Town network operators need to turn a 10 kV cable ring into 400 V supplies beside housing and small works, where there is no room for a building. They want a compact box-type transformer substation that arrives filled and tested, is lifted onto a concrete plinth and is connected from below. One line worker must be able to switch it and renew its blown high-voltage protection on the spot. The public walks past it.

The ring cables are 50 mm² single-core, 26 mm across, and end in screened 200 A plug-in elbows, interface A. The feeders are armoured 4 × 120 mm² cables, 45 mm across. All are fitted after the box stands in place.

The maker is a transformer and sheet-metal works. It will not pay for sheet-metal press tools made for one part.

| Need | Target or limit |
|---|---|
| Output | 500 kVA, 50 Hz, 10/0.4 kV, Dyn11; impedance 4 to 6 % |
| Voltage setting | ±5 % in steps of 2.5 %, with the supply off |
| Ring | Transformer fed from either cable or both, or off with the ring through |
| Feeders | Four, 250 A each |
| Insulation, 10 kV side | 75 kV impulse |
| Fault current, 10 kV side | 12.5 kA |
| Size above the plinth | At most 2.5 × 2.0 m, 1.9 m high |
| Mass with oil, without plinth | At most 2,100 kg, for the lorry's crane |
| Cooling | Top oil at most 60 K over the air, without fans or pumps |
| Outdoors | −25 to 40 °C, IP33, lockable |
| Yearly number | 300 |
| Works cost | At most €16,000 |

## Design

**What 500 kVA asks of the box**

- Full load is 500,000 / (√3 × 400) = 722 A on the low side and 28.9 A on the high side, or 16.7 A in each delta winding.
- At 5 % impedance a fault at the 400 V terminals draws 722 / 0.05 = 14.4 kA.
- I allow 6 kW of losses, all to be shed by still air.
- Six elbows, a switch, fuses and a voltage selector must be reached from one standing place.

**Fitting three kinds of work round one tank**

1. *The plan is an L.* The tank stands in the corner, with the high-voltage (HV) cabinet behind its long wall and the low-voltage (LV) wing at one end. The front stays free for cooling.
   - Everything on one face fails: the HV gear spans 1,265 mm and the LV board 1,330 mm, together 2,595 mm before any walls.
   - Three rooms in line fail too. The elbow row is 940 mm over its clamps, and the tank's end is only 570 mm.
   - LV gear on the front would push the 969 mm fin bank onto those same short ends.
   - The L measures 2,250 × 1,730 mm over its roof and 1,697 mm high.

2. *Switch and fuses share the transformer's oil.* The cost aim decides this: separate switchgear means a second sealed vessel and its own cabinet. Oil also saves room. For 75 kV I allow the voltage selector about 30 mm in oil, where air needs about 120 mm.

**Switching a ring with one handle**

3. *One T of blades in each phase* joins feed A, feed B and the transformer, or any two of them, in four positions 90° apart. Separate switches would need more shafts, seals and interlocks.
   - The three poles stand at 70 mm pitch on G10 decks.
   - The operator's speed must not matter, so the handle winds a spring of 4.5 mm wire with nine coils. It gives about 3.9 Nm/rad. From 60° of preload to the trip at 147° it rises from 4.0 to 9.9 Nm and stores about 11 J for the throw.
   - Two pawls hold the blades until the rotor lifts one of them.

4. *Two fuses in series protect each phase.* A slim 50 A link, good for 2.5 kA, clears overloads and is drawn out on a stick. A 50 kA backup fuse stays in the tank for the rare heavy fault. A single heavy fuse would be 55 mm thick, and the draw-out tube has a 22 mm bore.
   - The tube leans 53° from the wall. The lower lip of its mouth is then 1,075 mm above the base, just over the hottest reckoned oil level of 1,074 mm.

**Core and coils**

5. *26 turns of copper foil, 360 × 0.8 mm,* give 231 / 26 = 8.88 V a turn. The stepped core has about 240 cm² of net steel, so it works at 8.88 / (4.44 × 50 × 0.024) = 1.67 T. The foil carries 722 / 288 = 2.5 A/mm² and the 4.5 × 1.6 mm HV strip 2.3 A/mm².
   - Aluminium needs about 1.6 times the section. The row of coils would grow by some 180 mm, and core, tank and oil with it.
   - The 7 mm between the windings sets the impedance. With a third of both windings' depth it makes a 28 mm leakage path, or 17 mΩ on a base of 320 mΩ: about 5 %.
   - HV turns run to 1,182. In each phase a sprung shoe bridges neighbouring pairs of six studs, which gives the five voltage settings.

**Shedding 6 kW without a fan**

6. *Hollow fins.* Plain tank walls offer 3.6 m². At 50 K they would have to shed 33 W/m²K, about three times what still air takes.
   - 25 fins, 260 mm deep, stand in front and 13 more between tank and wing: 15.3 m² in all.
   - A solid 0.8 mm fin in each of the 24 front channels catches its neighbours' radiation and passes on about 55 W, 1.3 kW together.

7. *The fins also breathe.* The oil swells into a nitrogen cushion, and the fin sheets flex. A conservator would add a vessel and a breather to look after.
   - A stay in each fin leaves a free bay of 190 mm, so the 1.5 mm sheet bends at 0.028 × 190.5² / (2 × 1.5²) = 226 MPa under 28 kPa. Relief opens at 21 kPa.
   - The oil's own weight adds up to 8 kPa at the fins' feet, which makes it 0.036 × 190.5² / (2 × 1.5²) = 290 MPa. S235 sheet would come up to its 235 MPa yield in service and pass it at a 28 kPa test, so both fin banks are of S355.

**722 A out of an oil tank**

8. *Four porcelain bushings* pass through a stainless plate, so that no magnetic ring closes round a phase. Braids inside and laminated flexibles outside keep movement off the porcelain. The 40 × 10 mm copper bars carry 1.8 A/mm² through an 800 A breaker to the busbars. From there 20 × 5 mm links, at 2.5 A/mm², feed four 250 A breakers.

**Keeping rain and fingers out**

9. *Cabinet walls, doors and roof are mainly 1.5 mm folded steel* on a welded base of 80 mm channel. Louvres open downward, with screens of 2.5 mm slots behind them. The roof is bolted from inside.

**How it is made at 300 a year**

- Tank, cabinets, doors, roof: laser-cut, folded, welded and painted. None of these parts needs its own press tool; one louvre tool serves three walls.
- Fins: folded S355 sheet at one 40 mm pitch, closed by welding.
- Core: strip sheared at 45° and stacked. Coils: wound with their ducts and barriers.
- HV bushings, fuse holders and fuse jackets: epoxy cast round their metal, which repays moulds used for three or six pieces per box.
- Switch parts: G10 milled; brass and steel turned or cut.

**Bought**

- Breakers, meters, current transformers, elbows, cleats and glands.
- Fuse links, valves, gauges, braids and flexibles.
- Hinges, locks, seals and fasteners.

**Order of assembly**

1. Weld the base and tank, test for leaks and paint.
2. Wind the coils, stack the core, lower the coils, close the upper yoke and clamp it. Braze and brace the leads; dry.
3. Fit the LV porcelains. Lower the core onto two locating pins with the wired voltage selector riding on it, then slide the selector into its side pocket.
4. Fit the LV stems and core stays, then HV bushings, switch and fuse holders.
5. Close the lid, fill with dry, degassed oil and seal under nitrogen with the oil at 40 °C.
6. Lower the cabinets clear of the LV throat, push them up to it and fill the 8 mm left at the far side with a packer.
7. Fit the LV gear, doors, roof and fin guard.
8. On site: anchor, earth, bring in the cables, screw down the gland plates, plug the elbows, bolt on the feeders and close the LV board's inner cover.

**Check against the brief**

| Target | Verdict |
|---|---|
| Output, impedance | To be tested; about 5 % reckoned |
| Voltage setting | Met: five positions, 28 turns or 2.5 % of 1,126 apart. Nothing stops a change under voltage, so the selector needs a lock or a warning plate |
| Ring | Met: four positions |
| Fuses renewed on the spot | Links: by one worker, with a stick. Backup fuses: missed, as they lie under the tank's bolted lid. They must come within reach, or the buyer must say whether the works may renew them |
| Public walking past | Open: fingers pass the guard's 21 mm holes to fins 7 mm behind, with oil near 40 + 57 = 97 °C, and the side fins have no guard. Both need a finer one, and the cooling a new sum |
| Feeders | Four breakers rated 250 A, which share the transformer's 722 A; heating in the closed cabinet to be tested |
| 75 kV impulse | To be tested |
| 12.5 kA | To be tested; backup fuses are rated 50 kA |
| Size | Met: 2,250 × 1,730 × 1,697 mm, within 2,500 × 2,000 × 1,900 mm |
| Mass | Missed: my budget was 1,850 kg, but the pieces add up to an estimated 2,335 kg |
| Top oil 60 K | To be tested; about 57 K estimated |
| Outdoors, IP33, locks | Padlock eyes fitted; sealing and temperature range to be tested |
| 300 a year | Process choices suit it; capacity to be tested |
| Cost | Not costed: material, labour and bought parts must be added up against €16,000. One shared tank and the lack of special sheet-metal tools serve it |

**Where it is weak**

- The second fin bank, thick fin sheet, solid fins and stiffeners buy cooling and strength with the missing mass margin. The lorry's crane is given, so the steelwork must lose at least 2,335 − 2,100 = 235 kg before release. Top oil and tank strength must then be reckoned again.
- At a 28 kPa test the fins' feet bear 290 MPa, and their sheet yields at 355 MPa. Whether the folds keep their shape, and the welds outlast years of flexing, is to be tested.
- The valves stay shut only from −10 to 80 °C oil. Full load in 40 °C air can pass that, and the tank then vents gas. After venting, or in hard frost with the load off, it draws in air through silica gel. Gas room and valves must be reckoned again for −25 to 40 °C air, or the buyer asked to look after the gel.
- The tank must be vented before a fuse is drawn, or hot oil can spurt at the line worker. Before release the fuses need a warning plate: switch the transformer off, pull the relief valve's ring until the pressure gauge reads zero, and wait until the oil is below the level gauge's top mark, or it can still run out of the tube. Nothing else holds back a worker in a hurry, and the buyer has yet to say whether a plate is enough.
- Each ring cable passes alone through closed rings of magnetic steel, at the floor and at its bushing. Their heating at 200 A is to be tested.
- The model still has the overweight steelwork and the backup fuses under the lid, and it lacks the fuses' warning plate, the selector's lock or plate and the finer fin guards. Which steel parts can go or be thinner has to be worked out, and so have the places of these.

design.py (build123d, millimetres) builds the pieces and their assembly, and ends with product, the parts list, where each made piece names the folder of its shop programs. Part 1 of 8:

FILE: design.py
"""Pad-mounted box substation, 500 kVA, 10/0.4 kV, Dyn11: an oil tank in the corner of an L of two cabinets."""

from functools import cache
from math import asin, atan2, ceil, copysign, cos, degrees, hypot, radians, tan

from build123d import *


# x = 0 is the middle of the tank and y = 0 the oil side of its panel. Heights (_Z) count from the top of the base.

# Clearance holes, nuts (across flats, height), hexagon heads (height) and washers (bore, outside, thickness) by thread
CLEAR = {4: 4.5, 5: 5.5, 6: 6.6, 8: 9, 10: 11, 12: 13.5, 16: 17.5}
NUT = {6: (10, 5.2), 8: (13, 6.8), 9.5: (14.3, 8.3), 10: (16, 8.4), 12: (18, 10.8), 16: (24, 14.8), 30: (46, 15)}
THIN_NUT = {6: 3.2, 30: 8}
HEAD_H = {6: 4, 8: 5.3, 10: 6.4, 12: 7.5, 16: 10}
PAN_HEAD = {4: (8, 3.1), 5: (9.5, 3.7), 6: (12, 4.6)}
WASHER = {6: (6.4, 12, 1.6), 8: (8.4, 16, 1.6), 10: (10.5, 20, 2), 12: (13, 24, 2.5), 16: (17, 30, 3)}
WIDE_WASHER = {6: (6.4, 18, 1.6), 8: (8.4, 24, 2), 12: (13, 30, 3)}
LOOSE = {6: 12, 8: 14, 12: 18, 16: 22}  # holes that take up the tolerance between two weldments
FLANGED = {8: (13, 8, 17.9, 1.5), 10: (15, 10, 21.8, 2), 16: (24, 16, 34.5, 2.5)}  # nut: across flats, height, flange, its thickness
CONICAL = {6: (6.4, 14, 1.5), 8: (8.4, 18, 2), 12: (13, 29, 3)}

# Cabinets
SHEET = 1.5
FOLD = 2 * SHEET  # outside radius of a bend
HV_X, HV_Y = 805, 815  # right end, rear face
LV_W, LV_Y = 500, -795  # the wing's width and front face
LV_X = -HV_X - LV_W
LV_MID_X, LV_MID_Y = LV_X + LV_W / 2, (LV_Y + HV_Y) / 2
LV_END_W, WALL_H = LV_W - SHEET, 1500
FLANGE = 45
SEAM_Y = 6  # front edge of the HV end wall
END_W, END_MID_Y = HV_Y - SEAM_Y, (HV_Y + SEAM_Y) / 2
BACK_W = (HV_Y - LV_Y) / 2 - FLANGE  # wing wall and partition
WING_WALL_Y, PARTITION_Y = LV_MID_Y - BACK_W / 2, LV_MID_Y + BACK_W / 2
SIDE_SCREW_Y, SIDE_SCREW_ZS = 35, [100 + 438 * k for k in range(4)]
SIDE_SCREW_L, PACKER_W, PACKER_T = 25, 50, 8
LOUVRE_L, LOUVRE_W, LOUVRE_H, LOUVRE_PITCH, LOUVRES = 100, 16, 6, 22, 12
LOUVRE_XS, LOUVRE_ZS = (-180, 180), (402, 1188)
SCREEN_W, SCREEN_H, SCREEN_T = 130, 290, 0.8
SCREEN_SLOT, SCREEN_GRID = (2.5, 84), (5, 88, 20, 3)

# Roof
ROOF_X0, ROOF_X1, ROOF_Y0, ROOF_Y1 = LV_X - 90, HV_X + 50, LV_Y - 55, HV_Y + 65
VALLEY_X, VALLEY_Y = -HV_X + 50, -50
HV_SPAN, LV_SPAN = ROOF_Y1 - VALLEY_Y, VALLEY_X - ROOF_X0
FASCIA, RIDGE, DRIP, EAVE_R, RIDGE_R = 56, 120, 3, 4, 20
MITRE_GAP = 0.8  # root gap of the weld between the roof runs, which touch at the valley and open toward the hip
CEILING_T, CLINCH_HOLE = 1, 8.7

# Doors: x along the doorway from its middle, y outward from the frame
DOORWAY_W, SILL_H, SILL_T = 2 * (HV_X - FLANGE), 50, 2
DOOR_LAP, DOOR_GAP, DOOR_D, DOOR_LIP, SEAL_T = 15, 4, 20, 14, 3
DOOR_W, DOOR_H = DOORWAY_W / 2 + DOOR_LAP - DOOR_GAP / 2, WALL_H - 2 * (SILL_H - DOOR_LAP)
DOOR_X, DOOR_Y, DOOR_Z = (DOOR_W + DOOR_GAP) / 2, SEAL_T + DOOR_D, WALL_H / 2
DOOR_SWING = 100
STIFFENER_W, STIFFENER_D, STIFFENER_LIP, STIFFENER_L = 50, 15, 15, 1330
MEETING_W, MEETING_T, MEETING_STEP, MEETING_L, MEETING_SEAL_T = 44, 2, 7, 1320, 10
HINGE_D, HINGE_L, KNUCKLE_L, HINGE_PIN_D, HINGE_REACH = 16, 100, 44, 10, 9
HINGE_X, HINGE_Y, HINGE_ZS = DOORWAY_W / 2 + DOOR_LAP + HINGE_REACH, 14, (200, 750, 1300)
DOUBLER_W, DOUBLER_L = 40, 200
LOCK_X, LOCK_HOLE, LOCK_SCREW_PITCH, LOCK_SQUARE, LOCK_TURN = 70, 22.5, 80, 8, 90
LINK_W, LINK_T, LINK_HOLE = 20, 4, 8.2  # cam, rods and stays
CAM_Y, CRANK, TONGUE = -13, 35, 70
RAMP_ANGLE, ROD_RAMP_ANGLE, RAMP_EDGE = 25, 14, 0.3
RAMP = Pos(TONGUE - LINK_W / 2, 0, RAMP_EDGE) * Rot(0, 0, -45) * Pos(LINK_W / 2, 0) * Rot(0, RAMP_ANGLE, 0)
ROD_L, GUIDE_Z, GUIDE_W, POST_D = 685, 620, 50, 16
KEEPER, STRIKER = (36, 7), (22, 130, 2.5)
STAY_Z, STAY_PIVOT, STAY_POST = 62, Vector(520, -8), Vector(440, -20)
STAY_NOTCH, STAY_NOTCH_BACK, STAY_HEAD_D = 9, 6, 36
STAY_SHUT = (STAY_POST - STAY_PIVOT).length
STAY_OPEN = (STAY_POST - Vector(HINGE_X, HINGE_Y) - (STAY_PIVOT - Vector(HINGE_X, HINGE_Y)).rotate(Axis.Z, -DOOR_SWING)).length
BRACKET_W, BRACKET_T = 30, 3
HEADER_Y, HEADER_Z = -25, WALL_H - SILL_H
HEADER_BOND_X, DOOR_BOND_X, DOOR_BOND_Z, BOND_STUD_L, BOND_PAD_W = 735, 690, 1260, 12, 40
LAMP_RAIL_X, LAMP_RAIL, LAMP_RAIL_T = 450, (400, 30, 14), 2
LAMP_X, LAMP, LAMP_FOOT_T, LAMP_SCREW_X = 480, (280, 30, 30), 3, 150
DOOR_SWITCH_X, DOOR_SWITCH, DOOR_SWITCH_SCREW_X, DOOR_SWITCH_TRAVEL = 275, (32, 50, 20), 11, 6

# Plinth and base
PLINTH_X0, PLINTH_X1, PLINTH_Y0, PLINTH_Y1, PLINTH_H, PLINTH_EDGE = -1420, 985, -960, 1095, 300, 8
PLINTH_SLAB, PLINTH_WALL = 100, 110
HV_CABLE_X = -39  # the middle of the ring cables
CABLE_PITS = [((HV_CABLE_X, 200), (960, 260)), ((LV_MID_X + 50, 390), (260, 620))]  # middle, size
BASE_H, BASE_W, BASE_T, BASE_INSET = 80, 45, 5, 5
DECK = PLINTH_H + BASE_H
BASE_X0, BASE_X1, BASE_Y0, BASE_Y1 = LV_X + BASE_INSET, HV_X - BASE_INSET, LV_Y + BASE_INSET, HV_Y - BASE_INSET
BASE_WING_X, BASE_TANK_X, BASE_TANK_Y = -HV_X - BASE_INSET, 545, -595
CORNER_R, CORNER_L = 40, 60  # the base's round corner under the tank
RAILS = {  # start, end, and which of them are mitred; the flanges point to the left
    "wing end": ((BASE_X0, BASE_Y0), (BASE_WING_X, BASE_Y0), (1, 1)),
    "wing": ((BASE_WING_X, BASE_Y0), (BASE_WING_X, BASE_Y1 - BASE_W), (1, 0)),
    "front": ((BASE_WING_X, BASE_TANK_Y), (BASE_TANK_X - CORNER_L, BASE_TANK_Y), (0, 0)),
    "tank": ((BASE_TANK_X, BASE_TANK_Y + CORNER_L), (BASE_TANK_X, 0), (0, 0)),
    "middle": ((BASE_WING_X, 0), (BASE_X1, 0), (0, 1)),
    "right": ((BASE_X1, 0), (BASE_X1, BASE_Y1), (1, 1)),
    "rear": ((BASE_X1, BASE_Y1), (BASE_X0, BASE_Y1), (1, 1)),
    "left": ((BASE_X0, BASE_Y1), (BASE_X0, BASE_Y0), (1, 1)),
}
BOLT_INSET = 26  # from a wall's face to the bolts in its flanges
END_BOLTS, WING_END_BOLTS, BACK_BOLTS, SILL_BOLTS, END_ANCHORS = (-170, 170), (-130, 130), (-240, 240), (-400, 400), (-300, 300)
ANCHOR_D, ANCHOR_L, ANCHOR_PILOT, ANCHOR_SLEEVE = 12, 160, 10, (15, 25)
EARTH_X, SPARE_EARTH_X, EARTH_Z = 625, -705, -44
EARTH_PAD = (50, 55, 16)
STRAP_W, STRAP_T = 50, 4

# Tank
TANK_X, TANK_D, TANK_T, TANK_R = 535, 570, 3, 10
TANK_MID_Y, PANEL_FLANGE = -TANK_D / 2, 60
FLOOR_T = 6
RIM_Z, RIM_W, RIM_T = 1115, 45, 10
RIM_X, RIM_D = TANK_X - TANK_T + RIM_W, TANK_D - TANK_T + RIM_W
STUD_EDGE, STUDS_LONG, STUDS_SHORT = 15, 10, 4
STUD_X, STUD_Y = RIM_X - STUD_EDGE, RIM_D / 2 - STUD_EDGE
STUD_XS = [STUD_X * (2 * k / (STUDS_LONG - 1) - 1) for k in range(STUDS_LONG)]
STUD_YS = [STUD_Y * (2 * (k + 1) / (STUDS_SHORT + 1) - 1) for k in range(STUDS_SHORT)]
LID_HOLES = [(x, s * STUD_Y) for s in (-1, 1) for x in STUD_XS] + [(s * STUD_X, y) for s in (-1, 1) for y in STUD_YS]
LID_GASKET_T, LID_GASKET_FREE, LID_T, LID_PLAY = 4, 5, 5, 2
LID_GASKET_W, STOP_W = 24, 6
LID_Z = RIM_Z + RIM_T + LID_GASKET_T
COVER_X, COVER_D, COVER_Z, SKIRT = 600, 635, 1163, 56
CORNER_GAP = 0.2  # between two skirts that are folded in turn
UPSTAND_X, UPSTAND_H = 578, 49
COVER_STUD_XS, COVER_STUD_H = (-450, 0, 450), 28
LID_LUG_X, LID_LUG_L, LID_LUG_H, LID_LUG_HOLE = 400, 70, COVER_Z - SHEET - LID_Z - LID_T, 14
HOOK_YS, HOOK_Z, HOOK_T = (TANK_MID_Y - 183, TANK_MID_Y + 183), 982, 15
HOOK = [(0, 0), (14, 0), (116, 115), (133, 115), (133, 80), (167, 80), (167, 150), (106, 150), (0, 80)]
HOOK_R, HOOK_PAD = 7, (60, 130, 6)
POCKET_D = 205
POCKET = [(0, 610), (200, 687), (200, 932), (0, 972)]  # out from the tank wall, height
POCKET_STRIP_W, POCKET_STRIP_T = 12, 5
POCKET_WINDOW = (625, 960)
RIB_W, PANEL_RIB_D, END_RIB_D, PANEL_RIB_L, END_RIB_L = 50, 40, 25, 1062, 515
PANEL_RIB_ZS, END_RIB_ZS = (250, 490, 715), (250, 490)
TOP_BAY_Z = PANEL_RIB_ZS[-1] + RIB_W / 2
PANEL_BAR_XS, PANEL_BAR_T, PANEL_BAR_D = (-410, 45, 390), 6, 30
GIRDER_W, GIRDER_D, GIRDER_T, END_GIRDER_L = 80, 35, 4, 555
FRONT_GIRDER_L = 2 * (TANK_X - TANK_T - GIRDER_D)
FLOOR_GIRDER_Z, SIDE_GIRDER_Z, TOP_GIRDER_Z = FLOOR_T + GIRDER_W / 2, 790, 1030
LID_RIB, LID_RIB_XS = (10, 600, 25), (-250, 0, 250)
OIL_Z, OIL_SWELL, OIL_LITRES = 1005, 69, 520  # the coldest level, its rise to the hottest, and the fill at 20 C
RELIEF_KPA, VACUUM_KPA = 21, 25  # the tank is sealed with its oil at 40 C, and both valves stay shut from -10 to 80 C

# Fins and their guard
GUARD_D, GUARD_H, GUARD_Z = 270, 910, 535
GUARD_LIP, GUARD_BAR_W, GUARD_BAR_T, GUARD_BAR_L = 20, 16, 5, 860
MESH_D, MESH_PITCH, MESH_ROWS, MESH_FRONT, MESH_SIDE = 21, 35.3, 23, 27, 5
GUARD_STUDS, ACCESS_D = [(sx * 510, sz * 405) for sx in (-1, 1) for sz in (-1, 1)], 26
FIN_T, FIN_GAP, FIN_D, FIN_PITCH, FINS, FIN_H, FIN_END, FIN_RIM = 1.5, 6, 260, 40, 25, GUARD_H, 15, 15
FIN_BANK = (FINS - 1) * FIN_PITCH + FIN_GAP + 2 * FIN_T
SIDE_FINS, SIDE_FIN_D, SIDE_FIN_H = 13, 230, 680  # between the tank and the wing, under the throat
SIDE_BANK, SIDE_FIN_Z = FIN_BANK - (FINS - SIDE_FINS) * FIN_PITCH, GUARD_Z - (FIN_H - SIDE_FIN_H) / 2
FIN_STAY_END, FIN_STAY_Y = 100, 195  # the fins take up 0.6 litres a kPa, and bear 290 MPa at 28 kPa and the oil's own weight
SOLID_FIN_T, SOLID_FIN_FOOT = 0.8, 12
FIN_WEB, FIN_PORTS = 40, 3
FIN_TIE_W, FIN_TIE_T, FIN_TIE_EDGE = 30, 3, 57

# Core and coils, about the core's middle
STEPS = [(140, 130), (120, 166), (90, 194)]  # packets: strip width, stack
LIMB_W, STACK = STEPS[0][0], STEPS[-1][1]
LIMB_PITCH, WINDOW_H = 305, 400
LIMB_XS = (-LIMB_PITCH, 0, LIMB_PITCH)
YOKE_Z, CORE_TOP = (WINDOW_H + LIMB_W) / 2, WINDOW_H / 2 + LIMB_W
FOOT_W, FOOT_L, FOOT_Y, FOOT_T, BOARD_T = 60, 370, 25, 16, 3
CORE_Y, CORE_Z = -345, FLOOR_T + FOOT_T + BOARD_T + CORE_TOP
BEAM_H, BEAM_W, BEAM_T, BEAM_L = 100, 50, 5, 850
BEAM_Y, BEAM_Z, BEAM_HOLE_Y = STACK / 2 + BOARD_T, CORE_TOP - BEAM_H / 2, 130
YOKE_STUD_X, YOKE_STUD_L, TIE_X, TIE_L = 400, 260, LIMB_PITCH / 2, 540
GUSSET_PITCH, GUSSET_SNIPE = 52, 8
DOWEL_Y, DOWEL_D, DOWEL_H, DOWEL_POINT, DOWEL_HOLE, DOWEL_SINK = 178, 25, 30, 8, 26, 40
LIFT_W, LIFT_T, LIFT_Y, LIFT_Z, LIFT_LAND, LIFT_KNEE = 60, 15, 60, 315, 5, 35  # lifting bars; the eye lies so far from the middle and over the beam
CORE_STAY_W, CORE_STAY_T, CORE_STAY_R, CORE_STAY_END = 2 * LIFT_Y + LIFT_W, 8, 12, 17
WALL_LUG, WALL_LUG_Z = (40, CORE_STAY_W, 16), TOP_GIRDER_Z + GIRDER_W / 2
WALL_LUG_X = TANK_X - TANK_T - WALL_LUG[0] / 2
COIL_STRAIGHT, COIL_H = 80, 370
TUBE_R, LV_R, DUCT_R, BARRIER_R, HV_R, COIL_R = 75, 76, 103, 107, 110, 147  # where each layer begins, and the outside
LV_DUCT_R, HV_DUCT_R, DUCT_T, DUCT_PAPER = 87.5, 120, BARRIER_R - DUCT_R, 0.5
LV_TURNS, LV_FOIL = 26, (360, 0.8)
HV_TURNS, HV_WIRE = 1182, (4.5, 1.6)  # 16 layers of 74 with 0.36 of paper between them; 1126 turns on the middle tap
CROSSOVER_L, LV_CROSSOVER_H, HV_CROSSOVER_H = 40, (COIL_H + LV_FOIL[0]) / 2, 20
STRIP_W, STRIP_ANGLES = 6, range(-90, 91, 36)
RING_T, RING_GAP, OIL_GROOVE, OIL_GROOVE_ANGLES = (WINDOW_H - COIL_H) / 2, 60, (18, 6), range(-72, 73, 36)
PHASE_BARRIER_W, PHASE_DUCT_T = 200, (LIMB_PITCH - BOARD_T) / 2 - COIL_R
BLOCK, BLOCK_X = (40, 70, LIMB_W - BEAM_H), 55
RISER_W, RISER_T = 50, 6
COIL_FLAT, COIL_BULGE, RISER_TAIL = 5, 5, LV_CROSSOVER_H  # the foil lies flat on both risers, and the HV coil bulges over them
START_RISER = (COIL_STRAIGHT / 2 + LV_R - COIL_FLAT - RISER_T, 43, 160, 140)  # y in the coil, height of the jog, y beyond it, height
FINISH_RISER = (COIL_STRAIGHT / 2 + DUCT_R - COIL_FLAT, 25, 190, 105)
LEAD_W, LEAD_T, LEAD_HOLE = 55, 5, 31
LEAD_ZS, STAR_Z = (630, 695, 760), 660
LEAD_TOP, LEAD_MITRE = LEAD_ZS[-1] + LEAD_W / 2, 20
BRAID_W, BRAID_T, BRAID_LAP, BRAID_STEP, BRAID_BOW, BRAID_PALM = 50, 8, 35, 15, 26, 34
LEAD_COMB_T, LEAD_COMB_FINGER, LEAD_COMB_BACK = 20, 12, 25
LEAD_Y = FINISH_RISER[2] + RISER_T
POST_X, POST_W, POST_DEPTH, POST_FOOT, POST_TOE, POST_NIP, POST_STRAP_T = 200, 30, 26, 30, 105, 0.5, 10
POST_FACE, POST_BOLT_ZS = LEAD_Y + LEAD_T - POST_NIP, (-85, 100)
POST_GROOVE_W, POST_GROOVE_ZS = LEAD_W + 0.5, [z - CORE_Z - CORE_TOP for z in LEAD_ZS[1:]]
CORE_STRIP_W, CORE_STRIP_T, CORE_STRIP_LAP = 30, 0.5, 10
BATTEN_W, BATTEN_T, PEG_D, FRAME_BOSS_D, FRAME_BOSS_L = 30, 15, 10, 20, 90  # the frame that carries the HV leads
STILE_X, STILE_Y, STILE_BOLT_Z = 200, BEAM_Y + BEAM_T + FRAME_BOSS_L, 265
LEAD_RAIL_L, LEAD_RAIL_X, LEAD_RAIL_ZS, LEAD_BOARD_W, LEAD_BOARD_Z = 820, 85, (-210, -70, 70), 90, 320
SHORT_RAIL_L, SHORT_RAIL_Z = 310, 175
SHORT_RAIL_X = LEAD_RAIL_X + (LEAD_RAIL_L - SHORT_RAIL_L) / 2
BATTEN_ZS = (*LEAD_RAIL_ZS, LEAD_BOARD_Z, SHORT_RAIL_Z)
BRIDGE_X, BRIDGE_STEP_L, BRIDGE_HS = 50, 50, (125, 100, 75)
COIL_END_Z, COIL_TAP_PITCH = 165, 12
RING_LEAD_D, HV_LEAD_D, TAP_LEAD_D, TAP_LOOM_D = 16, 12, 6, 19  # over their paper
SADDLE, SADDLE_PITCH, SADDLE_BOLT_LS = (50, 20, 22), 34, (35, 90)  # the ring leads' cleats
BOARD_SADDLES = [(-305, 20, 0), (-190, 20, 0), (-95, 20, 5), (-150, -20, 5), (-50, -14, 10), (15, 24, 50), (62, -6, 42), (165, -6, 18), (262, 22, 22), (345, 12, 60)]  # x, height on the board, slope
BEAM_SADDLES, SADDLE_BLOCK = [Pos(10, 140) * Rot(0, 0, 180), Pos(393, 135) * Rot(0, 0, 160)], (50, 30, 62)

# LV bushings, 1 kV 1250 A, z outward from their plate
LV_BUSHING_Z, LV_PITCH, LV_HOLE = 890, 90, 56
NEUTRAL_Y, *PHASE_YS = [TANK_MID_Y + LV_PITCH * (1.5 - k) for k in range(4)]
LV_PLATE, LV_WINDOW = (410, 130), (380, 100)
GASKET_T, GASKET_FREE = 3.2, 4  # squeezed, and as drawn
PORCELAIN_D, PORCELAIN_BORE, PORCELAIN_OUT, PORCELAIN_IN, SPIGOT_L = 80, 32, 45, 39, 15
GASKET_SEAT_D, GASKET_SEAT_RIM = 70, 2
STEM_D, STEM_IN, COLLAR_D, COLLAR_L, SPADE_T, SPADE_END = 30, 80, 50, 12, 12, 160
NEMA_HOLE, NEMA_ZS = 14.3, (SPADE_END - 16 - 44.45, SPADE_END - 16)  # NEMA two-hole pad
LV_PLATE_X = -TANK_X - TANK_T
BRAID_X = LV_PLATE_X + PORCELAIN_IN + NUT[STEM_D][1]
LEAD_X, STAR_X = BRAID_X + BRAID_STEP - LEAD_T, BRAID_X + BRAID_STEP + BRAID_T
NUT_PLATE = (75, 30, 12)
THROAT_W, THROAT_H, THROAT_T, THROAT_SEAL_T, THROAT_RIM, THROAT_FLANGE_T = 440, 160, 2, 4, 22, 6
THROAT_BOLTS = [((THROAT_W - THROAT_RIM) * (k / 3 - 0.5), s * (THROAT_H - THROAT_RIM) / 2) for k in range(4) for s in (-1, 1)]
FOAM_FREE = 1.5  # a foam seal is drawn so much thicker than its gap
THROAT_L = HV_X - TANK_X - THROAT_FLANGE_T - THROAT_SEAL_T

# HV bushings and fittings, z outward from the panel
HV_PITCH, HV_BUSHING_Z = 164, 620
HV_BUSHING_XS = [HV_CABLE_X + HV_PITCH * (k - 2.5) for k in range(6)]
PARK_XS, PARK_Z = [x - HV_PITCH / 2 for x in HV_BUSHING_XS], HV_BUSHING_Z - 30  # on the arc that a cleated cable lets its elbow swing through
WELL_HOLE, WELL_CIRCLE, WELL_STUD = 65, 111, 9.5  # pad-mount bushing well seat
WELL_STUDS = [Vector(0, WELL_CIRCLE / 2).rotate(Axis.Z, 120 * k) for k in range(3)]
HV_FLANGE_D, HV_FLANGE_Z, HV_NECK_D, HV_NECK_FLATS, HV_IN, HV_TAIL_D = 88, 15, 60, 52, 75, 40
CONE_Z, CONE_L, CONE_FOOT, CONE_TIP, CONE_COLLAR, CONE_COLLAR_L, CONE_PIN = 55, 48, 32.5, 31, 48.5, 15, 7.9  # outer cone A
HV_ROD_D, HV_STUD_L, SOCKET_D, SOCKET_L = 16, 25, 8, 40
BAND_D, BAND_L, BAND_T, BAND_RIM, BAND_WAIST, BAND_LEAVES, BAND_SLIT = 9.2, 18, 0.2, 2, 7.5, 12, 0.5  # the socket's contact band
BAND_Z, BAND_SEAT_L = CONE_Z + CONE_L - 15, BAND_L + 0.4
CLAMP_D, CLAMP_FLATS, CLAMP_T, WELL_RING_T = 135, 120, 4, 6
BAIL_WIRE, BAIL_X, BAIL_WAIST, BAIL_SLOT = 4, 50, 34, (9, 5)
ELBOW_Z, ELBOW_BACK, ELBOW_DROP, ELBOW_GRIP, ELBOW_PULL, CABLE_D = 135, 175, 200, 1.4, 60, 26
PARK_W, PARK_D, PARK_T, PARK_MOUTH, PARK_TOP, PARK_H = 76, 14, 2, 52, 20, 110
PARK_BOLTS, PARK_BOSS_L = [(0, -32), (0, -77)], 40
CABLE_RAIL_Z, CABLE_RAIL_L, CABLE_RAIL_W, CABLE_RAIL_T, CLEAT_H, CLEAT_PITCH = 50, 920, 50, 4, 44, 50
CABLE_RAIL_D = ELBOW_Z + (ELBOW_PULL - CLEAT_H) / 2
EARTH_BAR_W, EARTH_BAR_T = 30, 5
HV_EARTH_Z, HV_EARTH_X, EARTH_BOSS_D, EARTH_BOSS_L = 160, 470, 25, 30
SCREEN_XS = [x + HV_PITCH / 4 for x in HV_BUSHING_XS]
TRAY_Z, TRAY_L, TRAY_D, TRAY_LIP = 930, 420, 120, 20
BOSS_L, SMALL_BOSS, LARGE_BOSS = 20, (20, 35), (33, 50)  # thread, outside
THERMOMETER, PRESSURE_GAUGE, RELIEF, BLEEDER = SMALL_PORTS = (460, 950), (250, 1100), (345, 1100), (165, 1100)
FILLER, DRAIN = (475, 1093), (490, 36)
LEVEL_GAUGE, LEVEL_CENTRES, LEVEL_BOSS = (95, 1037), 127, (12, 25)
LEVEL_PORTS = [(LEVEL_GAUGE[0], LEVEL_GAUGE[1] + s * LEVEL_CENTRES / 2) for s in (-1, 1)]
RELIEF_LIFT, DRAIN_STEM_Z = 6, 45
PLUG_H, LEVEL_BODY, LEVEL_GLASS = 12, (32, 160, 18), (14, 100, 8)

# Both rotary switches, z outward from the panel
SLEEVE_D, SLEEVE_OUT, SLEEVE_STOP_D, SLEEVE_FLANGE_D, SPINDLE_D, SPINDLE_PLAY = 30, 13, 40, 60, 16, 0.06
KEY_D, KEY_HOLE, KEY_COLLAR_D, KEY_COLLAR_Z = 10, 10.2, 16, -13  # a pin, seal-welded to the panel round its collar, keeps each frame from turning
FRAME_T, FRAME_Z = 5, -19  # its inner face
HUB_Z, HUB_T, SPINDLE_COLLAR_D = -47, 20, 25  # the rotor or a coupling joins spindle and shaft
SHAFT, SHAFT_R, SQUARE_PLAY = 16, 2, 0.2
GLUE_PLAY = 0.1  # round a bonded pin
UNDERCUT_D, UNDERCUT_L = 7.7, 3  # DIN 76 thread relief for M10
SHAFT_Z = HUB_Z + HUB_T / 2
HANDLE_Z, HANDLE_T, HANDLE_SQUARE, HANDLE_W = SLEEVE_OUT + 0.5, 8, 11, 30
O_RING_ZS, GROOVE_D, GROOVE_W = (-8, 8), 12.7, 2.7
DIAL_D, DIAL_T, INDEX_R, PIN_D, TICK = 125, 3, 45, 6, (0.4, 9, 0.3)
DECK_T, DECK_ROD_D, DECK_ROD_Z, SPACER_D, PLATE_R = 6, 10, -4, 18, 10
DECK_ROD_HOLE, SPACER_BORE, SPINDLE_TAP_L = 10.2, 10.5, 15
PIN_GRIP = 0.03  # a pressed pin's hole is reamed so much under

# Load switch
SWITCH = (230, 880)
SWITCH_W, SWITCH_ROD, SWITCH_ROD_L, SWITCH_PITCH, SWITCH_BORE = 200, 80, 375, 70, 134
STAGE_L, TRIP, WIND_UP = 65, 87, 95  # the spring stage: its room, the turn that trips it, and the most that it gives
SWITCH_DECK_ZS = [FRAME_Z - STAGE_L - SWITCH_PITCH * (k + 1) for k in range(4)]  # three phases and the end plate
SWITCH_LEVER, SWITCH_EYE = 95, 28
CONTACT_W, CONTACT_T, CONTACT_R0, CONTACT_R1, CONTACT_SCREWS, TERMINAL_R = 25, 5, 50, 124, (76, 91), 112
CONTACT_EDGE_R = 2
CONTACT_ANGLES = (0, 180, 270)  # feed A, feed B, transformer
BLADE_W, BLADE_T, BLADE_R, BLADE_HUB_R, BLADE_CORNER_R, BLADE_EDGE_R = 22, 3, 64, 16, 5, 1  # an open contact lies 34 from the hub
BLADE_SCREWS = [Vector(34, 0).rotate(Axis.Z, a) for a in CONTACT_ANGLES]
BLADE_GAP, BLADE_FLOAT, BLADE_SCREW_L, BLADE_WASHER_D = CONTACT_T - 0.2, 0.5, 20, 14
BLADE_SPRING = (12, 1.5, BLADE_SCREW_L - CONTACT_T - BLADE_T)  # outside, wire, fitted length
SHAFT_COLLAR_D, SHAFT_COLLAR_T = 35, 10
ROTOR_D, ROTOR_T, ARBOR_D, ARBOR_BORE, ARBOR_SEAT = 100, 8, 30, 21.2, 12
ROTOR_Z = HUB_Z + HUB_T
HEAD_Z, HEAD_T, HEAD_HUB_D, HEAD_ARM_W = ROTOR_Z - STAGE_L, 10, 44, 22
DOG_D, DOG_ANGLE, CAM_DOG, ROTOR_DOG = 10, 135, (27, 75), (41, 65)  # dogs: radius, length
DRIVE_WIRE, DRIVE_COIL_R, DRIVE_COILS, DRIVE_PITCH, DRIVE_LEG, DRIVE_PRELOAD = 4.5, 19, 9, 5, 48, 60
PAWL_PIVOTS = [Rot(0, 0, s * 135) * Pos(52, 0) for s in (1, -1)]
PAWL_L, PAWL_W, PAWL_T, PAWL_HUB_D, PAWL_TAIL, PAWL_TAIL_ANGLE, PAWL_LIFT = 36, 10, 6, 20, 38, 33, 14
PAWL_PLAY, PAWL_PIN_HEAD, PAWL_SPRING, PAWL_SPRING_X, PAWL_SPIGOT = 0.2, (14, 3), (9, 1, 22), -51, (3, 4)
TOOTH_R, TOOTH_PLAY = 63, 0.5

# Tap changer
TAP = (633, 810)
TAP_W, TAP_ROD, TAP_ROD_L, TAP_DECK_T, TAP_GAP, TAP_BORE = 130, 52, 175, 3, 3, 21.5
TAP_R, TAP_STEP, TAPS = 44, 36, 5
TAP_TURN = TAP_STEP * (TAPS - 1) / 2
TAP_STUDS = [Vector(0, -TAP_R).rotate(Axis.Z, TAP_STEP * (k - TAPS / 2)) for k in range(TAPS + 1)]
TAP_HEAD_D, TAP_HEAD_T, TAP_STUD_L = 14, 1.5, 7.5
TAP_STUD_HOLE, SHOE_PLAY = 6.2, 0.2
SHOE_D, SHOE_T, SHOE_FLOOR, SHOE_BORE, SHOE_SPRING, ARM_W, ARM_T = 25, 6, 2, 16.5, (16, 1.2, 8), 34, 12
SHOE_POCKET = TAP_HEAD_T + SHOE_FLOOR + SHOE_SPRING[2] - TAP_GAP
TAP_LIVE_Z, TAP_OIL = -52, 30  # where live metal begins, and the oil that 75 kV needs between phases and to earth
TAP_PITCH = SHOE_POCKET + TAP_GAP + TAP_DECK_T + TAP_STUD_L + TAP_OIL
TAP_DECK_ZS = [TAP_LIVE_Z - SHOE_POCKET - TAP_GAP - TAP_DECK_T - TAP_PITCH * k for k in range(3)]
INDEX_BODY_D, INDEX_BODY_L, INDEX_LIFT, DIAL_PIN_L = 12, 15, 5, 8
INDEX_COLLAR_Z = HANDLE_Z - 2.5
TAP_STOP = TAP_TURN + 2 * degrees(asin((INDEX_BODY_D + PIN_D) / 4 / INDEX_R))
TAP_PINS = [Vector(0, INDEX_R).rotate(Axis.Z, s * TAP_STOP) for s in (-1, 1)]

# Fuses; a bayonet's z runs out along its tube
FUSE_PITCH = 140
BACKUP_X = -(LIMB_PITCH + TIE_X) / 2
BAYONET_XS = [BACKUP_X + FUSE_PITCH * (k - 0.5) for k in range(3)]
BAYONET_Z, BAYONET_ANGLE, BAYONET_PULL = 1030, 53, 375
BAYONET_AXIS = Pos(0, 0, 7.5) * Rot(BAYONET_ANGLE - 90, 0, 0)
BAYONET_HOLE, BAYONET_STOP_D, BAYONET_FLANGE_D, BAYONET_FLANGE_T = 64.5, 74, 96, 8
BAYONET_KEYS, BAYONET_NOTCHES = (10, 70, 2.5), (10.3, 71)  # width, and length over both
NECK_D, NECK_BORES, NECK_IN, NECK_OUT = 63, (57, 59), -8, 11
TUBE_D, TUBE_BORE, TUBE_IN, TUBE_OUT, SHOULDER_D, SHOULDER_T = 32, 22, -280, 90, 40, 5  # its mouth stands over the hottest oil
TUBE_TIP_BORE, SHOULDER_CONE = 20, 3.4
CLIP_ZS, CLIP_W, CLIP_T, CLIP_SEAT, CLIP_TIP = (-255, -175), 18, 1.5, 28, -5
CLIP_BOSS, CLIP_WINDOW, INSERT_D, INSERT_L = (18, 26, 20), 15, 11, 14
PORT_Z, PORT_D = -135, 10
CARTRIDGE_D, CARTRIDGE_L, CARTRIDGE_Z, CARTRIDGE_BORE = 19, 110, -160, 8
FERRULE_L, FERRULE_RAMP, FERRULE_NOSE_D, FERRULE_MOUTH_D, FERRULE_SOCKET_L = 30, 4, 15, 17.5, 12
FERRULE_THREAD_L, FERRULE_SEAT, FERRULE_SEAT_D, FERRULE_BORE = 11, 14, 8.5, 6.5
FUSE_LINK_D, FUSE_LINK_HEAD, FUSE_LINK_GRIP = 6.2, 8.2, 9  # stud and plug screw in so far
END_PLUG_D, END_PLUG_FLATS, END_PLUG_H, END_PLUG_L, END_PLUG_VENT = 14, 12, 5, 10, 5
STICK_D, CAP_T, FORK_D, BUNG_D, BUNG_L = 16, 6, 20, 23, 16
STICK_Z, STICK_STUD_L, STICK_HOLE_L, FORK_PLAY = TUBE_OUT - 20, 25, 32, 0.4
FLAP_L, FLAP_W, FLAP_T, FLAP_PIN, FLAP_ROOM, CHEEK_W, CHEEK_L = 38, 26, 6, 3, 40, 40, 55
FLAP_SEAT_Z = -TANK_T - GASKET_T - BAYONET_FLANGE_T
FLAP_PIVOT = Pos(0, 6, FLAP_SEAT_Z - FLAP_T / 2)
FLAP_OPEN = BAYONET_ANGLE - degrees(asin(((BAYONET_AXIS.inverse() * FLAP_PIVOT).position.Y - (STICK_D + FLAP_T) / 2) / FLAP_L))
LATCH_Z, LATCH_T, LATCH_PIN, LATCH_HUB = TUBE_OUT + 18, 4, 5, 8
LATCH_EYE, LATCH_EYE_D, LATCH_EYE_BORE = (-38, -2), 32, 22
LATCH = [(8, 0), (8, 10), (-30, 10), (-30, -32), (-16, -32), (-16, -26.5), (-23, -20.5), (-23, -7), (0, -7)]
BACKUP_D, BACKUP_L, BACKUP_Y, SAND_LITRES = 55, 300, -260, 0.16
BACKUP_BORE, BACKUP_TUBE_D, BACKUP_TUBE_L = 37, 45, 220
END_CAP_D = BACKUP_BORE - 1  # room for cement in the fired bore
END_CAP_T, END_CAP_R, END_CAP_SPIGOT, END_CAP_BOSS_D, END_CAP_H, SAND_WAY = 6, 3, 10, 16, 18, (22, 3)
FORMER_D, FORMER_CORE_D, FORMER_FINS, FORMER_FIN_T = 30, 14, 6, 3
ELEMENT_W, ELEMENT_T, ELEMENT_PITCH, ELEMENT_TURNS = 5, 0.3, 23, 9
NECK_HOLE, NECK_ANGLES = 3.5, range(210, 360 * ELEMENT_TURNS - 180, 360 // FORMER_FINS)
ELEMENT_R, ELEMENT_RISE, END_CAP_BORE = (FORMER_D + ELEMENT_T) / 2, ELEMENT_PITCH * ELEMENT_TURNS, FORMER_D + 2 * ELEMENT_T + GLUE_PLAY
BACKUP_SEAT_Z, JACKET_NECK_D, JACKET_NECK_L, SEAL_WELL_D, SEAL_WELL_H, SEAL_CORD = BACKUP_TUBE_L / 2 + END_CAP_H, 34, 8, 23, 2, 2.5
FUSE_TERMINAL_D, FUSE_TERMINAL_L, FUSE_TERMINAL_STUD, FUSE_TERMINAL_TAP_L, FUSE_TERMINAL_FLATS = 22, BACKUP_L / 2 - BACKUP_SEAT_Z, 13, 16, (19, 10)
CRADLE, FUSE_CAP, CAP_PITCH, CRADLE_SLIT = (380, 50, 50), (100, 50, 40), 78, 2

# LV switchboard: y, height, and depth (_D) out from the back wall
LV_BACK_X = -HV_X - SHEET
UPRIGHT_PITCH, UPRIGHT_W, UPRIGHT_D, UPRIGHT_T, UPRIGHT_Z0, UPRIGHT_Z1 = 620, 50, 30, 4, 10, 1030
UPRIGHT_YS = [80 + UPRIGHT_PITCH * k for k in (-1, 0, 1)]
MAIN_BAY_Y, FEEDER_BAY_Y = UPRIGHT_YS[1] - UPRIGHT_PITCH / 2, UPRIGHT_YS[1] + UPRIGHT_PITCH / 2
BAR_W, BAR_T, BAR_END = 40, 10, 20
TAIL_W, TAIL_T, TAIL_END = 20, 5, 10
BUS_ZS, NEUTRAL_Z, PE_Z = (490, 430, 370), 250, 45
INSULATOR_H, BUS_SPACER_L, SEAT_D = 40, 20, 25
BUS_D = UPRIGHT_D + INSULATOR_H
LINK_D = BUS_D + BAR_T + BUS_SPACER_L
PLATE_D, PLATE_T = LINK_D - SEAT_D, 2.5
BREAKER_D, BREAKER_SCREW_D, NOSE_H, TOGGLE_D, TOGGLE_THROW = 103, 34, 7, 88, 36
MAIN = dict(size=(210, 275), pitch=70, terminal=121.5, thread=12, pocket=(50, 38), nose=(100, 110), toggle=24, screw=5, screws=[(sx * 35, sy * 80) for sx in (-1, 1) for sy in (-1, 1)])
FEEDER = dict(size=(107, 165), pitch=35, terminal=72, thread=8, pocket=(26, 23), nose=(60, 64), toggle=14, screw=4, screws=[(-17.5, -46), (17.5, 46)])
MAIN_Y, MAIN_Z, MAIN_PLATE_H = PHASE_YS[1], 680, 220
FEEDER_YS, FEEDER_Z, FEEDER_D = [FEEDER_BAY_Y + 130 * (k - 1.5) for k in range(4)], 450, 135  # before the busbars, which leaves the cables room
FEEDER_PLATE_Z, FEEDER_PLATE_H, BUS_NOTCH, LINK_NOTCH = 425, 266, (190, 70), (524, 50)
FEEDER_PLATE_EDGE, LINK_TOP = 17, 555
PLATE_EDGE = 20
FEED_X, FLEXIBLE_LAP, FLEXIBLE_RISE = -770, 30, 25  # where the rigid feed bars begin
SET_X, SET_ANGLE, SET_R = -820, 20, 2 * BAR_W  # where the outer ones step in to the breaker's pitch
CT_Z, CT_L, CT_SIZE, CT_PLAY, CT_SCREW_L = 832, 45, (62, 78), 1, 40
NEUTRAL_REST_Z = 590
NEUTRAL_LINK_Y, EARTH_RISER_Y, EARTH_RISER_T = -280, -400, 5
EARTH_RISER_D = LV_BACK_X - BASE_WING_X + BASE_W
PE_D = UPRIGHT_D + EARTH_BAR_T
RETURN_YS, RETURN_ANGLE = [y + 65 for y in FEEDER_YS], 25  # each feeder's neutral and armour earth
LUG_L, LUG_D = 55, 20
SUPPLY_YS, RETURN_LOOM_Y, OUTER_LOOM_Y, ARRESTER_EARTH_Y = (566, 528, 512), 125, 655, 620
FRONT_PILLAR, PILLAR_ZS = 150, (80, 1015)
FRONT_D = UPRIGHT_D + FRONT_PILLAR
FRONT_W, FRONT_Z0, FRONT_Z1, FRONT_T, FRONT_SIDE = 1330, 10, 1050, 1, 175
VENT, VENT_GRID = (5, 80), (25, 0, 48, 1)
FRONT_NOTCH, FRONT_PLAY = 30, 2
HOOD_W, HOOD_Z0, HOOD_Z1, HOOD_D, HOOD_LIP = 560, 80, 580, FEEDER_D - PLATE_D, 15
HV_GROMMET, LV_CABLE_D = 40, FEEDER_D + SEAT_D + LUG_D / 2
GLAND_D, GLAND_THREAD_L, GLAND_L, GLAND_NUT, FEEDER_CABLE_D = 63, 15, 50, (75, 7), 45  # gland M63 x 1.5
LV_GLAND_PLATE, HV_GLAND_PLATE, GLAND_PLATE_T, GLAND_PLATE_LAP = (560, 160), (960, 170), 2, 22
TAPPING_D, TAPPING_L, TAPPING_PILOT = 4.8, 13, 3.7

# Metering and control gear; x runs along the rail from its middle
GEAR_T, CONTROL_D, METER_D = 2, 125, FRONT_D - 2
CONTROL_Z, CONTROL_EAR_H, CONTROL_H = 835, 80, 225
DIN_Z, DIN_H, DIN_WINDOW, MODULE, DIN_L, RAIL_SCREW_XS = 700, 7.5, 46, 18, 500, (-235, 0, 235)
MODULE_H, SHOULDER_Z, NOSE_Z, MOUTH_Z, COMB_Z, COMB_PIN = 90, 44, 62, 30, 14, (5, 12, 1.5)
MODULES = {"Surge arrester": 3, "Arrester breaker": 3, "Control breaker": 3, "Lamp breaker": 1, "Energy meter": 7, "Neutral block": 2, "Test block": 4}
MODULE_XS = {name: MODULE * (sum(list(MODULES.values())[:k]) + (n - sum(MODULES.values())) / 2) for k, (name, n) in enumerate(MODULES.items())}
ROW_W, END_STOP_W, COMB_WAYS, FINE_PITCH = MODULE * sum(MODULES.values()), 9, 7, 10
ROCKER_Z, ROCKER_THROW = 56, 60
WIREWAY_Z, WIREWAY_L, WIREWAY_W, WIREWAY_T, WIREWAY_PITCH = 820, 560, 40, 1.5, 20
METER_Z, METER_PLATE_H, METER_BEZEL, METER_CUTOUT, METER_BODY = 940, 120, 96, 92, 45
METER_MOUTH, CT_MOUTH, PAIR_PITCH = (0, -30, -51), (0, CT_L / 2, 28), 20
MOUNT_W, MOUNT_H = 28, 6
LOW_MOUNT_ZS, HIGH_MOUNT_ZS, END_MOUNT_XS = (470, 380, 290, 150), (1020, 1140, 1260), (170, 45, -80)
LOOM_RAIL_Z, LOOM_RAIL_W, TIE_SLOT, TIE_SLOTS, TIE_PITCH = 575, 30, (8, 10), 36, 15

ON_FACE = (Align.CENTER, Align.CENTER, Align.MIN)
UNDER_FACE = (Align.CENTER, Align.CENTER, Align.MAX)
FROM_EDGE = (Align.CENTER, Align.MIN, Align.CENTER)
SIDES = (-1, 1)


# Sketches and features that many pieces share


def bent(points, t, *radii):
    """Section of a strip t thick that lies to the left of the points, bent at inside radius t or at the radii in turn."""
    path = [Vector(p) for p in points]
    lefts = [Vector(0, 0, 1).cross(b - a).normalized() for a, b in zip(path, path[1:])]
    mitres = [lefts[0], *((a + b) / (1 + a.dot(b)) for a, b in zip(lefts, lefts[1:])), lefts[-1]]
    back = [p + m * t for p, m in zip(path, mitres)]
    with BuildSketch() as section:
        Polygon(*path, *back[::-1], align=None)
        for k in range(1, len(path) - 1):
            outside, inside = (path[k], back[k]) if lefts[k - 1].cross(lefts[k]).Z > 0 else (back[k], path[k])
            r = radii[(k - 1) % len(radii)] if radii else t
            fillet(section.vertices().sort_by_distance(inside)[0], r)
            fillet(section.vertices().sort_by_distance(outside)[0], r + t)
    return section.sketch


def trough(width, depth, t):
    """Section of a folded channel that stands on its legs on the x axis."""
    return bent([(width / 2, 0), (width / 2, depth), (-width / 2, depth), (-width / 2, 0)], t)


def hat(width, depth, lip, t):
    """Section of a top hat whose lips lie on the x axis."""
    x = width / 2
    return bent([(x + lip, t), (x, t), (x, depth), (-x, depth), (-x, t), (-x - lip, t)], t)


def profile(*points):
    """Half section (radius, z) of a round piece."""
    with BuildSketch(Plane.XZ) as section:
        Polygon(*points, align=None)
    return section.sketch


def circles(d, points, plane=Plane.XY):
    with BuildSketch(plane) as pattern:
        with Locations(*points):
            Circle(d / 2)
    return pattern.sketch


def drill(d, points, plane=Plane.XY, reach=2000):
    """Holes square to the plane, which reach so far to each side of it."""
    extrude(circles(d, points, plane), reach, both=True, mode=Mode.SUBTRACT)


def hexagon(across_flats, z=0):
    with BuildSketch(Plane.XY.offset(z)) as section:
        RegularPolygon(across_flats / 2, 6, major_radius=False)
    return section.sketch


def square(side, z=0):
    """The drive square of the switch shafts, with round corners."""
    with BuildSketch(Plane.XY.offset(z)) as section:
        RectangleRounded(side, side, SHAFT_R)
    return section.sketch


def corners(half):
    return [(sx * half, sy * half) for sx in SIDES for sy in SIDES]


def row(count, pitch, y=0):
    """Even places along x, about x = 0."""
    return [(pitch * (k - (count - 1) / 2), y) for k in range(count)]


@cache
def ring(bore, outside, length):
    with BuildPart() as part:
        Cylinder(outside / 2, length, align=ON_FACE)
        Hole(bore / 2)
    return part.part


def plate(length, width, t, *holes, r=0):
    """A flat piece on z = 0; each of holes is a diameter and its places."""
    with BuildPart() as part:
        Box(length, width, t, align=ON_FACE)
        if r:
            fillet(part.edges().filter_by(Axis.Z), r)
        for d, points in holes:
            drill(d, points)
    return part.part


def frame(length, width, rim, t, *holes):
    """A flat rectangular ring on z = 0."""
    with BuildPart() as part:
        with BuildSketch():
            Rectangle(length, width)
            Rectangle(length - 2 * rim, width - 2 * rim, mode=Mode.SUBTRACT)
        extrude(amount=t)
        for d, points in holes:
            drill(d, points)
    return part.part


def tray(length, width, depth):
    """A folded tray that stands on its rim on z = 0."""
    with BuildPart() as part:
        extrude(Plane.YZ * trough(width, depth, SHEET), length / 2 - FOLD, both=True)
        extrude(Plane.XZ * trough(length, depth, SHEET), width / 2 - FOLD, both=True)
    return part.part


# Places. Facing a side, a piece's z points that way and its y up.

UP, DOWN = Rot(0, 0, 0), Rot(180, 0, 0)
FRONT, REAR = Plane.XZ.location, Plane((0, 0, 0), (-1, 0, 0), (0, 1, 0)).location
RIGHT, LEFT = Plane.YZ.location, Plane((0, 0, 0), (0, -1, 0), (-1, 0, 0)).location


def at(x, y, z, facing=UP):
    return Pos(x, y, DECK + z) * facing


def turn(angle):
    return Rot(0, 0, angle)


def lift(z):
    return Pos(0, 0, z)


def on_panel(x, z):
    return at(x, TANK_T, z, REAR)


def on_board(y, z, depth):
    return at(LV_BACK_X - depth, y, z, LEFT)


def rail_place(name):
    (x0, y0), (x1, y1), _ = RAILS[name]
    return at(x0, y0, -BASE_H, turn(degrees(atan2(y1 - y0, x1 - x0))))


# Walls and doorways: y points out of the cabinet.
HV_END = at(HV_X, END_MID_Y, 0, turn(-90))
LV_ENDS = [at(LV_X + LV_END_W / 2, y, 0, turn(a)) for y, a in ((LV_Y, 180), (HV_Y, 0))]
WING_WALL, PARTITION = at(-HV_X, WING_WALL_Y, 0, turn(-90)), at(-HV_X, PARTITION_Y, 0, turn(-90))
DOORWAYS = [at(0, HV_Y, 0), at(LV_X, LV_MID_Y, 0, turn(90))]
WALL_BOLTS = [
    wall * Pos(x, -BOLT_INSET)
    for walls, xs in (([HV_END], END_BOLTS), (LV_ENDS, WING_END_BOLTS), ([WING_WALL, PARTITION], BACK_BOLTS), (DOORWAYS, SILL_BOLTS))
    for wall in walls
    for x in xs
]
ANCHORS = [HV_END * Pos(x, -BOLT_INSET) for x in END_ANCHORS] + [wall * Pos(0, -BOLT_INSET) for wall in LV_ENDS]

HV_CABLES = [at(x, TANK_T + CABLE_RAIL_D + CLEAT_H / 2, GLAND_PLATE_T) for x in HV_BUSHING_XS]
LV_CABLES = [at(LV_BACK_X - LV_CABLE_D, y, GLAND_PLATE_T) for y in FEEDER_YS]
HV_ENTRY = at(HV_CABLE_X, TANK_T + CABLE_RAIL_D + CLEAT_H / 2, 0)
LV_ENTRY = at(LV_BACK_X - LV_CABLE_D, FEEDER_BAY_Y, 0, turn(90))
EARTH_RISER = on_board(EARTH_RISER_Y, PE_Z, EARTH_RISER_D)
HV_FLOOR = at((BASE_WING_X + BASE_X1 - BASE_W) / 2, BASE_Y1 / 2, -SHEET)
LV_FLOOR = at(LV_MID_X, LV_MID_Y, -SHEET)
HV_CEILING = at((VALLEY_X + ROOF_X1) / 2 - SHEET, VALLEY_Y + HV_SPAN / 2, WALL_H)
LV_CEILING = at(VALLEY_X - LV_SPAN / 2, (ROOF_Y0 + ROOF_Y1) / 2, WALL_H)


def seen_from(origin, places):
    """The x and y of places in a piece that lies at origin."""
    return [tuple((origin.inverse() * p).position)[:2] for p in places]


# Plinth and base


def make_plinth():
    middle = ((PLINTH_X0 + PLINTH_X1) / 2, (PLINTH_Y0 + PLINTH_Y1) / 2)
    length, width = PLINTH_X1 - PLINTH_X0, PLINTH_Y1 - PLINTH_Y0
    with BuildPart() as part:
        with Locations(middle):
            Box(length, width, PLINTH_H, align=ON_FACE)
        chamfer(part.edges().group_by(Axis.Z)[-1] + part.edges().filter_by(Axis.Z), PLINTH_EDGE)
        with BuildSketch():  # cable vault, with a wall under the core
            with Locations(middle):
                Rectangle(length - 2 * PLINTH_WALL, width - 2 * PLINTH_WALL)
            with Locations((middle[0], CORE_Y)):
                Rectangle(length, PLINTH_WALL, mode=Mode.SUBTRACT)
        extrude(amount=PLINTH_H - PLINTH_SLAB, mode=Mode.SUBTRACT)
        for place, size in CABLE_PITS:
            with Locations(place):
                Box(*size, PLINTH_H, align=ON_FACE, mode=Mode.SUBTRACT)
        drill(ANCHOR_PILOT, seen_from(UP, ANCHORS))
    return part.part


def channel(length, height, width, t):
    """Rolled channel from x = 0 and z = 0, its back on y = 0."""
    with BuildPart() as part:
        with BuildSketch(Plane.YZ):
            Rectangle(width, height, align=Align.MIN)
            with Locations((t, t)):
                Rectangle(width, height - 2 * t, align=Align.MIN, mode=Mode.SUBTRACT)
        extrude(amount=length)
    return part.part


def base_rail(name):
    start, end, mitres = RAILS[name]
    length = (Vector(end) - Vector(start)).length
    with BuildPart() as part:
        add(channel(length, BASE_H, BASE_W, BASE_T))
        with BuildSketch():
            Polygon((0, 0), (length, 0), (length - mitres[1] * BASE_W, BASE_W), (mitres[0] * BASE_W, BASE_W), align=None)
        extrude(amount=BASE_H, mode=Mode.INTERSECT)
        drill(8, seen_from(rail_place(name), WALL_BOLTS), Plane.XY.offset(BASE_H), BASE_T)  # M8
        drill(CLEAR[ANCHOR_D], seen_from(rail_place(name), ANCHORS))
    return part.part


def make_wing_end_rail():
    return base_rail("wing end")


def make_wing_rail():
    return base_rail("wing")


def make_front_rail():
    return base_rail("front")


def make_tank_rail():
    return base_rail("tank")


def make_middle_rail():
    return base_rail("middle")


def make_right_rail():
    return base_rail("right")


def make_rear_rail():
    return base_rail("rear")


def make_left_rail():
    return base_rail("left")


def make_base_corner():
    with BuildPart() as part:
        extrude(bent([(-CORNER_L, 0), (0, 0), (0, CORNER_L)], BASE_T, CORNER_R - BASE_T), BASE_H)
    return part.part


@cache
def make_bearer():
    return channel(-BASE_TANK_Y - BASE_W, BASE_H, BASE_W, BASE_T)


def make_anchor_sleeve():
    return ring(*ANCHOR_SLEEVE, BASE_H - 2 * BASE_T)


def gland_screws(entry, size):
    length, width = (side - GLAND_PLATE_LAP for side in size)
    return [entry * Pos(p) for s in SIDES for p in row(2, 0.6 * length, s * width / 2)]


def cable_entry(floor, entry, size):
    """The opening under a gland plate, and the pilots of its screws."""
    with Locations(floor.inverse() * entry):
        Box(*[side - 2 * GLAND_PLATE_LAP for side in size], SHEET, align=UNDER_FACE, mode=Mode.SUBTRACT)
    drill(TAPPING_PILOT, seen_from(floor, gland_screws(entry, size)))


def make_hv_floor():
    with BuildPart() as part:
        add(plate(BASE_X1 - BASE_W - BASE_WING_X, BASE_Y1 - 2 * BASE_W, SHEET))
        cable_entry(HV_FLOOR, HV_ENTRY, HV_GLAND_PLATE)
    return part.part


def make_lv_floor():
    with BuildPart() as part:
        add(plate(BASE_WING_X - BASE_X0 - 2 * BASE_W, BASE_Y1 - BASE_Y0 - 2 * BASE_W, SHEET))
        cable_entry(LV_FLOOR, LV_ENTRY, LV_GLAND_PLATE)
        with Locations(*seen_from(LV_FLOOR, [EARTH_RISER])):
            Box(2 * EARTH_RISER_T + 1, BAR_W + 1, SHEET, align=ON_FACE, mode=Mode.SUBTRACT)
    return part.part


def gland_plate(entry, size, hole, cables):
    """Takes its glands on the bench, is slid down the cables on site, and is screwed to the floor from above."""
    return plate(*size, GLAND_PLATE_T, (hole, seen_from(entry, cables)), (CLEAR[5], seen_from(entry, gland_screws(entry, size))), r=PLATE_R)


def make_hv_gland_plate():
    return gland_plate(HV_ENTRY, HV_GLAND_PLATE, HV_GROMMET, HV_CABLES)


def make_lv_gland_plate():
    return gland_plate(LV_ENTRY, LV_GLAND_PLATE, GLAND_D + 0.4, LV_CABLES)
